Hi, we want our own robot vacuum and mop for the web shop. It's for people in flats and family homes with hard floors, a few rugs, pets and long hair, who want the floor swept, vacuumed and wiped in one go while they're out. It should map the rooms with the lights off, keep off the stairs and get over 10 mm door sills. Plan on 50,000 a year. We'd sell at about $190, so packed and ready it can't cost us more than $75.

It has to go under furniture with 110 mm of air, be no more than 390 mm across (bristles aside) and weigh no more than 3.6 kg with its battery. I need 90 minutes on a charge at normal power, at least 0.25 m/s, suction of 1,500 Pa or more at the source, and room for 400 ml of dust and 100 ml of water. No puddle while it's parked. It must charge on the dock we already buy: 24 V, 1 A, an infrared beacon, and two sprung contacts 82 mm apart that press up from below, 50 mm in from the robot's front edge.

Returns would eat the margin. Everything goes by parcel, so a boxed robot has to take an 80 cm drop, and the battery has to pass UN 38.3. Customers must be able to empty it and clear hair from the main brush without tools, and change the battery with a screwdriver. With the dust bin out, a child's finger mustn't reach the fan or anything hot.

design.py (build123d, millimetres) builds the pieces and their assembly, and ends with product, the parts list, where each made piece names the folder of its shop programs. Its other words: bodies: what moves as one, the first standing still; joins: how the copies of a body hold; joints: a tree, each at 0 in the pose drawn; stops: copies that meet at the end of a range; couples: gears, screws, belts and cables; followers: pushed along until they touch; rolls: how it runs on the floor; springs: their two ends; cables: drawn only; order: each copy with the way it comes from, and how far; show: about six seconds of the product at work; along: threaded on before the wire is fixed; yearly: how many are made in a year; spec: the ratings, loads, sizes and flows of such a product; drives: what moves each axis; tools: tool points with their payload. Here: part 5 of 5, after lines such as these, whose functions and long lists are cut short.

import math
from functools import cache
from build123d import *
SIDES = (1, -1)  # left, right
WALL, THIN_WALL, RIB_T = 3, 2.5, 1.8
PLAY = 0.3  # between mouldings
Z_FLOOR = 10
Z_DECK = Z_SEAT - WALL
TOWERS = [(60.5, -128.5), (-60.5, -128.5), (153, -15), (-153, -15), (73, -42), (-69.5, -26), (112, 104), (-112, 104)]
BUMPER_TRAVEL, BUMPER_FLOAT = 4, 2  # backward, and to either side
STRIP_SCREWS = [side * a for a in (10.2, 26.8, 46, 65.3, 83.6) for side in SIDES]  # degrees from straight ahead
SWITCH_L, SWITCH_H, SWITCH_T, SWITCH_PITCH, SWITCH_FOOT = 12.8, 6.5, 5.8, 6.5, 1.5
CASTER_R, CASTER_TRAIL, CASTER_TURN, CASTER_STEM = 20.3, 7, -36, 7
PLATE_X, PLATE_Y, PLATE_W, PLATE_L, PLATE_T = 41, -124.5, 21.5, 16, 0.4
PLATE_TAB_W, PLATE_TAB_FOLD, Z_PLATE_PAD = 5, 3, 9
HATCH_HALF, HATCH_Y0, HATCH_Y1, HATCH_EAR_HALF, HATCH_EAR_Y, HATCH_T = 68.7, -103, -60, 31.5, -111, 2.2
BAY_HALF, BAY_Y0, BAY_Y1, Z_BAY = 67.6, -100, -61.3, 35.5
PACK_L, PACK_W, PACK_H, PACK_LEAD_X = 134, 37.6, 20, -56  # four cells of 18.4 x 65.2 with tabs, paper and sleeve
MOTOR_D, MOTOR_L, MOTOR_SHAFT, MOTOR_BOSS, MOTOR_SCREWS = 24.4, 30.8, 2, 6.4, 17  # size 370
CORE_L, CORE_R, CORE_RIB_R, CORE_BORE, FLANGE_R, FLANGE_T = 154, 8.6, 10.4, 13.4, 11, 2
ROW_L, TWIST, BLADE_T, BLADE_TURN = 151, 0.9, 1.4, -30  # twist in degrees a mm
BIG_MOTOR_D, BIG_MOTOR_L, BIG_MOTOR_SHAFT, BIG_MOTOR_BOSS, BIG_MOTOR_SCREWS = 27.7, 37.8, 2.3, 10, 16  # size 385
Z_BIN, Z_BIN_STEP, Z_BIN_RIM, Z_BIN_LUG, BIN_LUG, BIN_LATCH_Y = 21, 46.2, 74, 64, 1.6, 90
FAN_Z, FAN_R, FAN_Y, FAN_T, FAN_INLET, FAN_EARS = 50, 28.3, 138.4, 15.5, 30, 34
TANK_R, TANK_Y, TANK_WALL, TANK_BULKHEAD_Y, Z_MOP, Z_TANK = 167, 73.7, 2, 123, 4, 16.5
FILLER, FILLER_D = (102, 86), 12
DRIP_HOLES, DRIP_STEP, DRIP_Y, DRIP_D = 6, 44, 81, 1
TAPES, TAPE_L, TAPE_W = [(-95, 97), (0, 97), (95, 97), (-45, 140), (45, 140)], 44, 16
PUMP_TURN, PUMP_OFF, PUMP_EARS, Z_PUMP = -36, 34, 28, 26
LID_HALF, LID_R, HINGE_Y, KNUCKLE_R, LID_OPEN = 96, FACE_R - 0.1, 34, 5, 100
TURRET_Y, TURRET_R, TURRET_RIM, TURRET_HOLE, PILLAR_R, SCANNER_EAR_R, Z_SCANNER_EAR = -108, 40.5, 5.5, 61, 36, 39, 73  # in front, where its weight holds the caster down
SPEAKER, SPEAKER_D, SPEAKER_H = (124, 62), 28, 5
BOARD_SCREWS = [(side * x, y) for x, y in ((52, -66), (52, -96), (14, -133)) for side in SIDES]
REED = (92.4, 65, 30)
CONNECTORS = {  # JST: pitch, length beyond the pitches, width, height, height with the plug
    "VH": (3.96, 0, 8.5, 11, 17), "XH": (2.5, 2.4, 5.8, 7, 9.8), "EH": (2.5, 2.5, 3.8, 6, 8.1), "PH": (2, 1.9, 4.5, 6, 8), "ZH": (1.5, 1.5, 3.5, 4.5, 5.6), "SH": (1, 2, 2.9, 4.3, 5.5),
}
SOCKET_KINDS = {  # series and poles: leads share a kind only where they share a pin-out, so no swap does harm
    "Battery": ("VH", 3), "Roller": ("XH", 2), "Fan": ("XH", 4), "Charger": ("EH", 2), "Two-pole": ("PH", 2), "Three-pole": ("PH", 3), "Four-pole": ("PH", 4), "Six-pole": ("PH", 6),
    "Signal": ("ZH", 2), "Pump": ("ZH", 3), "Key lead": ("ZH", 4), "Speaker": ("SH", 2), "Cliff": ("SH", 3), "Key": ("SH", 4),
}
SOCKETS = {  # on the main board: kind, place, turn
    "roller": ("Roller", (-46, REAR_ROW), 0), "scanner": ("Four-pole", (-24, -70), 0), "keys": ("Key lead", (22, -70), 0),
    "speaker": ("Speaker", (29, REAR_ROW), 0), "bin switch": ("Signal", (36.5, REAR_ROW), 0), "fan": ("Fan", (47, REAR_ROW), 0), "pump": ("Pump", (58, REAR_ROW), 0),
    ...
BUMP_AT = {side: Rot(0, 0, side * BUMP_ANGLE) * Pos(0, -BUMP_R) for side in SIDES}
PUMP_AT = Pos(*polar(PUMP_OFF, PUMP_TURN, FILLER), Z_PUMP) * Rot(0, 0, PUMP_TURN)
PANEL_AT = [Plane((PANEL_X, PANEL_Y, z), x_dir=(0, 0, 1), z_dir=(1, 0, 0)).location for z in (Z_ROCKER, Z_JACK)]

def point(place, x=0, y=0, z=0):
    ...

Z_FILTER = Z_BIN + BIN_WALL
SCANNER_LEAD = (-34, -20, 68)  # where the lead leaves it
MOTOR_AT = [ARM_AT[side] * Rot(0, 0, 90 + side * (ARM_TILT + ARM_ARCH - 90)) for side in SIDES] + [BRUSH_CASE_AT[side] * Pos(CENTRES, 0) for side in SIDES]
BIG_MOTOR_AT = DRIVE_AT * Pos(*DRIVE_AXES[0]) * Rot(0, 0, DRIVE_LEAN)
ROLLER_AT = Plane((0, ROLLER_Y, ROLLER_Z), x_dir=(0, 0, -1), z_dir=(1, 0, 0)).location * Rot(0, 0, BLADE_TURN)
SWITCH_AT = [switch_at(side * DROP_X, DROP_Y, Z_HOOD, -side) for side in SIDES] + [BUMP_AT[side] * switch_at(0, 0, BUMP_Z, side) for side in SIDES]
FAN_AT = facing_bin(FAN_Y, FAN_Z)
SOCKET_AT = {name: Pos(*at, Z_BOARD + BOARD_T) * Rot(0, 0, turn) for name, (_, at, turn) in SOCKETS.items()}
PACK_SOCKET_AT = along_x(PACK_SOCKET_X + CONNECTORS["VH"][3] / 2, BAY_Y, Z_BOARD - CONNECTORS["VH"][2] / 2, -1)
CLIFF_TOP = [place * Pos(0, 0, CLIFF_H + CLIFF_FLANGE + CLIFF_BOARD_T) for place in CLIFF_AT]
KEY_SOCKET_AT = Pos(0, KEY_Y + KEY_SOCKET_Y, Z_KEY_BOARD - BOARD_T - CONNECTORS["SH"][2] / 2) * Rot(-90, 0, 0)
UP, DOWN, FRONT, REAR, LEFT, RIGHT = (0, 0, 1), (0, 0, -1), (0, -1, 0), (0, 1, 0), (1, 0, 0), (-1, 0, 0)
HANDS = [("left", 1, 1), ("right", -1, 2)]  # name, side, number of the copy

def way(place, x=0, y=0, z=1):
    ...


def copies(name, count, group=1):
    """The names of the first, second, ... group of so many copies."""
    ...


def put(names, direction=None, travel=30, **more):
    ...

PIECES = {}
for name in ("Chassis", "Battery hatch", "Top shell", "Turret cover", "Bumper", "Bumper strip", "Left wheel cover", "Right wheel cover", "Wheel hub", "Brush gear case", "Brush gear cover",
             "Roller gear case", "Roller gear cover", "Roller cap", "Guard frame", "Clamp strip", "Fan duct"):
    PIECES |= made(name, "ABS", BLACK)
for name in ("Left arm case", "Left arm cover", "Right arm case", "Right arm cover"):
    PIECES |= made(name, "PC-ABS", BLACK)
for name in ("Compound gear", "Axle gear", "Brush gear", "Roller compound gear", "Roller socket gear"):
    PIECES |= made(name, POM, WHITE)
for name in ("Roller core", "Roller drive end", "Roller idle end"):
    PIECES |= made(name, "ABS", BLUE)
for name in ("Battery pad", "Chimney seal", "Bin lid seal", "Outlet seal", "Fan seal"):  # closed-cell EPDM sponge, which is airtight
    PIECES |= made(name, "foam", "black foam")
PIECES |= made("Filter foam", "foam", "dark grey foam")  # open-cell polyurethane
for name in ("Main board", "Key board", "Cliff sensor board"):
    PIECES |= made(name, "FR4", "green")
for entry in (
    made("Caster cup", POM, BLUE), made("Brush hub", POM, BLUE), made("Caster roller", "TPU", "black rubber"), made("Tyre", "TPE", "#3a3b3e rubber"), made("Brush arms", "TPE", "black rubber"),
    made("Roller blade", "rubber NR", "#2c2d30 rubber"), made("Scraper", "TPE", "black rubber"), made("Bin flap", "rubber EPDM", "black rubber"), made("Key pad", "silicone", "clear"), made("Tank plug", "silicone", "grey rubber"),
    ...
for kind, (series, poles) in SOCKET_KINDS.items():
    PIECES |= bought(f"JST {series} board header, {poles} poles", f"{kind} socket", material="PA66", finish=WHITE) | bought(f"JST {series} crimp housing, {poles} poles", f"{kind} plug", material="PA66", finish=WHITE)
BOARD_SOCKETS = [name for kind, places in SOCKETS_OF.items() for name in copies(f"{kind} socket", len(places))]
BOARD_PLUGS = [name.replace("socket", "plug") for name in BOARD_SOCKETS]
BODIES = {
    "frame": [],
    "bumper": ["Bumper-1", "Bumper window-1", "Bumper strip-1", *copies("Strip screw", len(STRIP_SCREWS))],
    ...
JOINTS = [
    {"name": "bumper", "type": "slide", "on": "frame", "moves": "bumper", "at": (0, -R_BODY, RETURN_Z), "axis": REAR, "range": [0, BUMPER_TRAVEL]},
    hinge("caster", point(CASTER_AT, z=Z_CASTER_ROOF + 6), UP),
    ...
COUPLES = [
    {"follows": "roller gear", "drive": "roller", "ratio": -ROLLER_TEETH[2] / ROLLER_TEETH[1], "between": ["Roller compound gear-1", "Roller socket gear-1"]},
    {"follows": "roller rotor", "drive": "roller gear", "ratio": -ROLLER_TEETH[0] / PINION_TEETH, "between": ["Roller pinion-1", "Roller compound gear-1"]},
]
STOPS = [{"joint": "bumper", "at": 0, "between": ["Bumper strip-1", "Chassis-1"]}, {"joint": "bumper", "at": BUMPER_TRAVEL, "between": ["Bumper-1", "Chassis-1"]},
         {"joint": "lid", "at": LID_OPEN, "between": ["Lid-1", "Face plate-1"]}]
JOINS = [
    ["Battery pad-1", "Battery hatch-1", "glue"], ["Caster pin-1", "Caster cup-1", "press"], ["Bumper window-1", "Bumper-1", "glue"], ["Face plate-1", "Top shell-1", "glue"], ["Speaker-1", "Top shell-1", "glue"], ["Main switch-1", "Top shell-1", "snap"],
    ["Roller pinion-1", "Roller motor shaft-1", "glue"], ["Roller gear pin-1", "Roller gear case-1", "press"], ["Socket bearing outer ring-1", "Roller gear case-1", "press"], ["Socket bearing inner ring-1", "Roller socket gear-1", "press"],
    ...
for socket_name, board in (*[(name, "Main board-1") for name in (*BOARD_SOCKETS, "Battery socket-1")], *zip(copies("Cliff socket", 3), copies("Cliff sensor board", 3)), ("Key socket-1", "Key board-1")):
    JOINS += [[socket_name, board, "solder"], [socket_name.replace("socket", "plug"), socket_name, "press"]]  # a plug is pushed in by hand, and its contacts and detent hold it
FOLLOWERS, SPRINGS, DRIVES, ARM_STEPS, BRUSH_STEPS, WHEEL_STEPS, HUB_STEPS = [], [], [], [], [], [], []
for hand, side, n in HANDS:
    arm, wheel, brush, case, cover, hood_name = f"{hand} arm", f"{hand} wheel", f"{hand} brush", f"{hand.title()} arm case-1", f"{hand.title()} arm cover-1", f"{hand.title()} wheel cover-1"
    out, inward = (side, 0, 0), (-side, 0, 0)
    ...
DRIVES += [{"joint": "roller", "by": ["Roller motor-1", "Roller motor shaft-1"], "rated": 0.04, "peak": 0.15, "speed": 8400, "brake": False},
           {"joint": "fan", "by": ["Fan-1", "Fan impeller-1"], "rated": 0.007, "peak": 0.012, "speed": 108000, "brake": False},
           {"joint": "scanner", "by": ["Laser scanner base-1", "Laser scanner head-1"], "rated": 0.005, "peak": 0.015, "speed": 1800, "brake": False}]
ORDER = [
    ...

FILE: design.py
    put("@fan", UP, 60), put(copies("Duct screw", 2), UP, 50), put(["Chimney seal-1", "Air pump-1", "Bin switch-1"], UP, 50),
    {"group": "main board", "steps": [put("Main board-1"), put(BOARD_SOCKETS, UP, 10), put("Battery socket-1", DOWN, 10)]},
    put("@main board", UP, 50), put([*copies("Pump screw", 2), "Bin switch screw-1", *copies("Board screw", len(BOARD_SCREWS))], UP, 40), put(BOARD_PLUGS, UP, 20),
    {"group": "filter", "steps": [put("HEPA filter-1"), put("Outlet seal-2", REAR, 10)]},
    {"group": "first filter", "steps": [put("Filter foam-1"), put("Filter mesh-1", FRONT, 10)]},
    {"group": "bin lid", "steps": [put("Bin lid-1"), put("Bin lid seal-1", DOWN, 20)]},
    {"group": "bin", "steps": [put("Dust bin-1"), put(["Bin flap-1", "Bin magnet-1"], UP, 60), put("@filter", UP, 60), put("@first filter", UP, 60), put("@bin lid", UP, 20)]},
    put("@bin", UP, 70),
    {"group": "key board", "steps": [put("Key board-1"), put("Key socket-1", DOWN, 10), put("Key plug-1", REAR, 10)]},
    {"group": "lid", "steps": [put("Lid-1"), put(copies("Lid magnet", 2), DOWN, 10)]},
    {"group": "top", "steps": [put("Top shell-1"), put(copies("Catch magnet", 2), UP, 15), put("@lid", UP, 15), put("Face plate-1", UP, 15),
                               put("Turret cover-1", UP, 15), put(copies("Turret screw", 3), DOWN, 15), put(["Laser scanner base-1", "Laser scanner head-1"], DOWN, 40), put(copies("Scanner screw", 3), DOWN, 15),
                               put(["Key pad-1", "Speaker-1", *copies("Wire saddle", 2)], DOWN, 15), put("@key board", DOWN, 15), put(copies("Key board screw", 2), DOWN, 15),
                               put(["Main switch-1", "Main switch rocker-1"], way(PANEL_AT[0]), 20), put("Charge jack-1", way(PANEL_AT[1]), 20), put("Jack nut-1", way(PANEL_AT[1], z=-1), 15)]},
    # The five leads of the top are plugged in while it is held 80 mm over the chassis; each has a loop of slack for this
    put("@top", UP, 60), put(copies("Shell screw", len(TOWERS)), DOWN, 65),
    {"group": "bumper", "steps": [put("Bumper-1"), put(["Bumper window-1", *copies("Bumper spring", 2)], REAR, 25)]},
    put("@bumper", FRONT, 180), put("Bumper strip-1", DOWN), put(copies("Strip screw", len(STRIP_SCREWS)), DOWN),
    put("Battery plug-1", path=[(-11, 0, 0), (0, 0, -45)]), put("Battery-1", DOWN, 40),
    {"group": "hatch", "steps": [put("Battery hatch-1"), put("Battery pad-1", UP, 10)]},
    put("@hatch", turn={"at": (0, HATCH_Y1 - PLAY, Z_FLOOR + 0.2), "axis": LEFT, "angle": 20}, path=[(0, -4.7, -1.7), (0, 0, -20)]), put(copies("Hatch screw", 2), DOWN, 20),
    {"group": "roller cap", "steps": [put("Roller cap-1"), put(["Roller bearing outer ring-1", "Roller bearing inner ring-1"], RIGHT, 10)]},
    {"group": "roller", "steps": [put("Roller core-1"), *[put(row, LEFT, CORE_L + 2, lead=-360 / TWIST, at=point(ROLLER_AT)) for row in copies("Roller blade", 2) + copies("Bristle row", 2)],
                                  put("Roller drive end-1", RIGHT, 15), put("Roller idle end-1", LEFT, 15), put("Roller pin-1", LEFT, 15), put("@roller cap", LEFT, 10)]},
    put("@roller", path=[(4.8, 0, 0), (0, 0, -45)]),
    {"group": "guard", "steps": [put("Guard frame-1"), put(copies("Guard wire", 2), DOWN, 15), put("Scraper-1", path=[(0, 3, -0.01), (0, 0, -15)]), put("Clamp strip-1", DOWN, 15), put(copies("Scraper screw", 4), DOWN, 15)]},
    put("@guard", DOWN, 25),
    *HUB_STEPS,
    # Binding and seam are sewn on. The loop tapes are sewn to the cloth and the hook tapes stuck on the plate; they meet when the cloth is pressed on
    {"group": "cloth", "steps": [put("Mop cloth-1"), put("Cloth binding-1", in_place="wound"), put("Cloth seam-1", in_place="threaded"), *[put([f"Hook tape-{k + 1}", f"Loop tape-{k + 1}"], UP, 10) for k in range(len(TAPES))]]},
    {"group": "plug", "steps": [put("Tank plug-1"), put("Air valve-1", DOWN, 10)]},
    {"group": "tank", "steps": [put("Mop plate-1"), put(copies("Wick", DRIP_HOLES), UP, 10), put("Water tank-1", UP, 25), put("@plug", UP, 15), put("@cloth", DOWN, 10)]},
    put("@tank", DOWN, 30),
]

RED, DARK, YELLOW, GREY = "red rubber", "black rubber", "yellow rubber", "grey rubber"


def cable(d, finish, corners, last_on="frame"):
    """Straight runs between the corners, with bends of three and a half diameters."""
    corners = [Vector(corner) for corner in corners]
    ways = [(b - a).normalized() for a, b in zip(corners, corners[1:])]
    points = [(corners[0], ways[0])]
    for corner, before, after in zip(corners[1:], ways, ways[1:]):
        run = 3.5 * d * math.tan(math.radians(before.get_angle(after)) / 2)
        points += [(corner - before * run, before), (corner + after * run, after)]
    points = [here for here, onward in zip(points, [*points[1:], (corners[-1], None)]) if (here[0] - onward[0]).length > 0.5]
    if last_on != "frame":  # the last bend hangs free and takes up the joint's swing
        points.pop()
    stations = [("frame", *here) for here in points] + [(last_on, corners[-1], ways[-1])]
    return {"d": d, "finish": finish, "through": [[body, [round(v, 2) for v in at], [round(v, 3) for v in along]] for body, at, along in stations]}


def from_plug(socket_name, rise, pole=0):
    pitch, *_, height = CONNECTORS[SOCKET_KINDS[SOCKETS[socket_name][0]][0]]
    top = point(SOCKET_AT[socket_name], pole * pitch / 2, 0, height)
    return [top, (*top[:2], rise)]


def into(place, x, y, z, away, straight):
    """The straight end of a lead, at a point of the part that stands at this place."""
    end = Vector(point(place, x, y, z))
    return [end + Vector(way(place, *away)) * straight, end]


def alongside(socket_name, rise, corners):
    """Each corner of a lead, with the way to the next wire of the same lead."""
    spine = [Vector(corner) for corner in (*from_plug(socket_name, rise), *corners)]
    ways = [(b - a).normalized() for a, b in zip(spine, spine[1:])]
    aside, offsets = Vector(way(SOCKET_AT[socket_name], 1, 0, 0)), []
    for before, after in zip(ways, ways[1:]):
        mitre = (before + after).normalized()
        offsets.append(aside - before * aside.dot(mitre) / before.dot(mitre))
        aside -= mitre * 2 * aside.dot(mitre)
    return list(zip(spine[1:], [*offsets, aside]))


def lead(socket_name, d, rise, corners, finishes, on="frame"):
    """Wires that stay side by side to their end."""
    poles, run = range(1 - len(finishes), len(finishes), 2), alongside(socket_name, rise, corners)
    return [cable(d, finish, [from_plug(socket_name, rise, pole)[0], *[corner + offset * pole * (d + 0.15) / 2 for corner, offset in run]], on) for pole, finish in zip(poles, finishes)]


def pair(socket_name, d, rise, via, ends, finishes=(RED, DARK)):
    """Two wires side by side, from the plug's outer poles, which part at the terminals."""
    outer = SOCKET_KINDS[SOCKETS[socket_name][0]][1] - 1
    _, *run, (_, aside) = alongside(socket_name, rise, [*via, (Vector(ends[0][0]) + Vector(ends[1][0])) / 2])
    ends = sorted(ends, key=lambda end: aside.dot(Vector(end[0])))
    return [cable(d, finish, [*from_plug(socket_name, rise, pole * outer), *[corner + offset * pole * 0.8 for corner, offset in run], *end]) for pole, finish, end in zip((-1, 1), finishes, ends)]


def motor_terminals(place, d, length):
    return [into(place, side * d * 0.33, 0, -length - 4, DOWN, 5.5) for side in SIDES]


def switch_terminals(place):
    return [into(place, x, -SWITCH_FOOT - 3.5, SWITCH_T / 2, FRONT, straight) for x, straight in ((-5.08, 7), (0, 5))]


def lane(x, z, enter):
    """The way to the rear, between the left wheel cover and the bin."""
    return [(x, -8, enter), (x, 24, z)]


# Rails
#   24 V, 1 A    dock plates or jack -> diodes -> blocking diode -> LT3652HV charger, 16.8 V 0.67 A, with timer and the pack's thermistor -> fuse -> battery; it needs no controller, and charges a flat or switched-off robot
#   14.4 V, 6 A  battery with its protection -> 10 A plug -> 7 A fuse -> P-MOSFET -> motor drivers; the main switch works its gate, and so cuts every drive
#                all drives at their limits take 6 A, full suction on carpet 2.8 A (40 W); a run at normal suction takes 24 W: fan 9, roller 5, wheels 3.5, side brushes 2, scanner 2, the rest 2.5
#   5 V, 1.5 A   battery or dock, through diodes -> step-down converter -> scanner, pump, speaker amplifier
#   3.3 V, 0.5 A regulator -> controller, mapping and Wi-Fi module, gyroscope, encoders, sensors
# Loads and inputs, each with the lead of the same name; the 12 V motors are pulsed down from the battery's volts
#   left and right brush    MOSFET with flyback diode and a shunt, cut off at 0.35 A; roller: the same, at 2.5 A, on a 3 A plug; pump: MOSFET and diode on 5 V; 2 wires each
#   fan                     its own driver, 1.4 A; PWM out, tachometer in; 4 cores
#   scanner                 5 V, 0.4 A; serial data to the mapping module, motor PWM out; 4 cores
#   three cliff sensors     pulsed LED current out, read with the LED on and off; 3 cores
#   nearness                two infrared emitters on the main board, whose echo reaches the beacon receivers: the robot slows to 80 mm/s before it touches
#   bumper, drop and bin switches   inputs with pull-ups, 2 wires each; keys: 4 cores; speaker: bridge amplifier, 2 wires
# Plugs on the main board, one kind for each pin-out
#   battery VH 3, roller XH 2, fan XH 4, dock and jack EH 2, side brushes PH 2, cliff sensors PH 3, scanner PH 4, wheels PH 6,
#   all switches ZH 2, pump ZH 3 with its middle pole empty, keys ZH 4, speaker SH 2
FINE_WIRE, WIRE, POWER_WIRE, PACK_WIRE = 0.8, 1.1, 1.3, 2

CABLES = [
    *[cable(PACK_WIRE, finish, [(x, y, z), (PACK_LEAD_X, y, z), (PACK_LEAD_X, y, Z_BAY)]) for finish, (x, y, z) in zip((RED, YELLOW, DARK), (point(PACK_SOCKET_AT, pole * CONNECTORS["VH"][0], 0, CONNECTORS["VH"][4]) for pole in (-1, 0, 1)))],
    *pair("roller", POWER_WIRE, 66, [(-46, -42, 66), (-41, -38, 54), (-41, -2, 54)], motor_terminals(BIG_MOTOR_AT, BIG_MOTOR_D, BIG_MOTOR_L)),
    *lead("scanner", WIRE, 68, [(-52, -70, 68), *into(Pos(0, TURRET_Y), *SCANNER_LEAD, RIGHT, 18)], (RED, DARK, YELLOW, GREY)),
    *lead("keys", FINE_WIRE, 65, [(22, 14, 65), (0, 14, 65), (0, 4, 65), *into(KEY_SOCKET_AT, 0, 0, CONNECTORS["SH"][4], UP, 8)], (RED, YELLOW, GREY, DARK)),
    *lead("front cliff", FINE_WIRE, 62.6, [(-12, -149, 62.6), (-12, -149, 48), *into(CLIFF_TOP[0], 0, 0, CONNECTORS["SH"][4], UP, 8)], (RED, YELLOW, DARK)),
    *lead("fan", WIRE, 70, [(62, -28, 70), *lane(98, 65, 70), (98, 112, 65), (98, 128, 30), (75, 145, 29), (34, 159, 29), *into(FAN_AT, 14, 0, -FAN_T - 5, LEFT, 20)], (RED, DARK, GREY, YELLOW)),
    *pair("speaker", FINE_WIRE, 65, [(50, -24, 74.5), (50, 14, 74.5), (68, 14, 74.5), (68, -8, 74.5), *lane(89, 72, 74.5), (95, 31, 68.5), (106, 37, 68)], [into(Pos(*SPEAKER, Z_DECK), x, -9, -3.8, DOWN, 6) for x in (-1.5, 1.5)]),
    *pair("bin switch", WIRE, 65, [(52, -30, 56), *lane(92, 50, 52), (99, 40, 42), (99, 62, 42), (93, 84, 42)], [into(Pos(*REED), x, 9, 2.5, REAR, 11) for x in (-1.2, 1.2)], (YELLOW, DARK)),
    *pair("pump", WIRE, 66, [(60, -32, 62), *lane(99, 52, 56), (100, 47, 50), (150, 50, 50)], [into(PUMP_AT, 19, y, 9, LEFT, 6) for y in (-4, 4)]),
    *pair("main switch", WIRE, 77, [(83, -55.5, 77), (83, -88, 77), (106, -88, 77), (106, 20, 77), (140, 20, 77)], [into(PANEL_AT[0], x, 0, -16.5, DOWN, straight) for x, straight in ((0, 6.8), (5, 5))], (RED, RED)),
    *pair("jack", POWER_WIRE, 77, [(77, -64, 77), (77, -94, 77), (110, -94, 77), (110, 16, 77), (132, 16, 77), (151, 4, 75), (151.5, 6, 50)], [into(PANEL_AT[1], x, 0, -13, DOWN, 6) for x in (-2, 2)]),
    cable(POWER_WIRE, RED, [*from_plug("dock", 66, -1), (52.5, -127, 66), (52.5, -127, 40), (32, -124.5, 26), (32, PLATE_Y, Z_PLATE_PAD + WALL + PLATE_T)]),
    cable(POWER_WIRE, DARK, [*from_plug("dock", 68, 1), (50, -129, 68), (50, -129, 45), (24, -113, 45), (-32, -113, 45), (-32, -124.5, 32), (-32, PLATE_Y, Z_PLATE_PAD + WALL + PLATE_T)]),
    cable(3.8, "white rubber", [point(PUMP_AT, -20, 0, 16), (*FILLER, Z_PUMP + 16), (*FILLER, 28)]),  # a silicone air hose, pushed on two nipples: the pump drives the water out of the tank. It stands among the cables
]
for hand, side, n in HANDS:
    lead_end = into(MOTOR_AT[n - 1], 0, 8.7, -MOTOR_L - 7.5, DOWN, 11)
    CABLES += [
        *lead(f"{hand} wheel", 1.8, 70, [(lead_end[0].X, lead_end[0].Y, 70), *lead_end], (DARK, GREY), f"{hand} arm"),  # the motor's two cores, the encoder's four
        *pair(f"{hand} drop", WIRE, 66, [(side * 92, -70, 64), (side * 99, -18, 63.5), (side * 116, -18, 63.5)], switch_terminals(SWITCH_AT[n - 1]), (YELLOW, DARK)),
        *lead(f"{hand} cliff", FINE_WIRE, 68, [(side * 88, -86, 68), (side * 108, -80, 48), *into(CLIFF_TOP[n], 0, 0, CONNECTORS["SH"][4], UP, 15)], (RED, YELLOW, DARK)),
        *pair(f"{hand} brush", WIRE, 76.3, [], motor_terminals(MOTOR_AT[n + 1], MOTOR_D, MOTOR_L)),
        *pair(f"{hand} bumper", WIRE, 66, [(side * 62, -139, 66), (side * 98, -121, 62), (side * 108, -96, 60), point(BUMP_AT[side], -side * 2.5, 11, 54)], switch_terminals(SWITCH_AT[n + 1]), (YELLOW, DARK)),
    ]

product = {
    "name": "Robot vacuum and mop",
    "yearly": 50000,
    "pieces": PIECES, "bodies": BODIES, "joins": JOINS, "joints": JOINTS, "stops": STOPS, "couples": COUPLES, "followers": FOLLOWERS, "springs": SPRINGS, "drives": DRIVES, "cables": CABLES, "order": ORDER,
    "rolls": {"along": FRONT, "wheels": [["left wheel", "Tyre-1"], ["right wheel", "Tyre-2"], ["caster roller", "Caster roller-1"]]},
    "tools": [{"on": "Dust bin-1", "at": (0, BIN_LATCH_Y, Z_FILTER), "payload_kg": 0.3}],  # a full bin and 100 ml of water
    "show": [
        {"move": {"caster": -CASTER_TURN, "scanner": 360, "fan": 720}, "seconds": 0.6},
        {"move": {"roll": 400, "left brush": 1080, "right brush": 1080, "roller": 3600, "scanner": 1800, "fan": 7200}, "seconds": 2.6, "steady": True},
        {"move": {"bumper": BUMPER_TRAVEL}, "seconds": 0.3},
        {"move": {"roll": 280, "bumper": 0, "left brush": 1440, "right brush": 1440, "roller": 5040, "scanner": 2520, "fan": 10080}, "seconds": 1},
        {"move": {"lid": LID_OPEN}, "seconds": 0.8},
        {"move": {"bin": 70}, "seconds": 0.8},
    ],
    "spec": {"grams": 3200, "volts": 14.4, "watts": 25, "run_hours": 1.5,
             "flows": [{"of": "water", "bar": 0.05, "in": (0, FILLER[1], Z_FLOOR), "out": (DRIP_STEP / 2, DRIP_Y, Z_MOP + 0.3), "bore": 0.8}]},
}
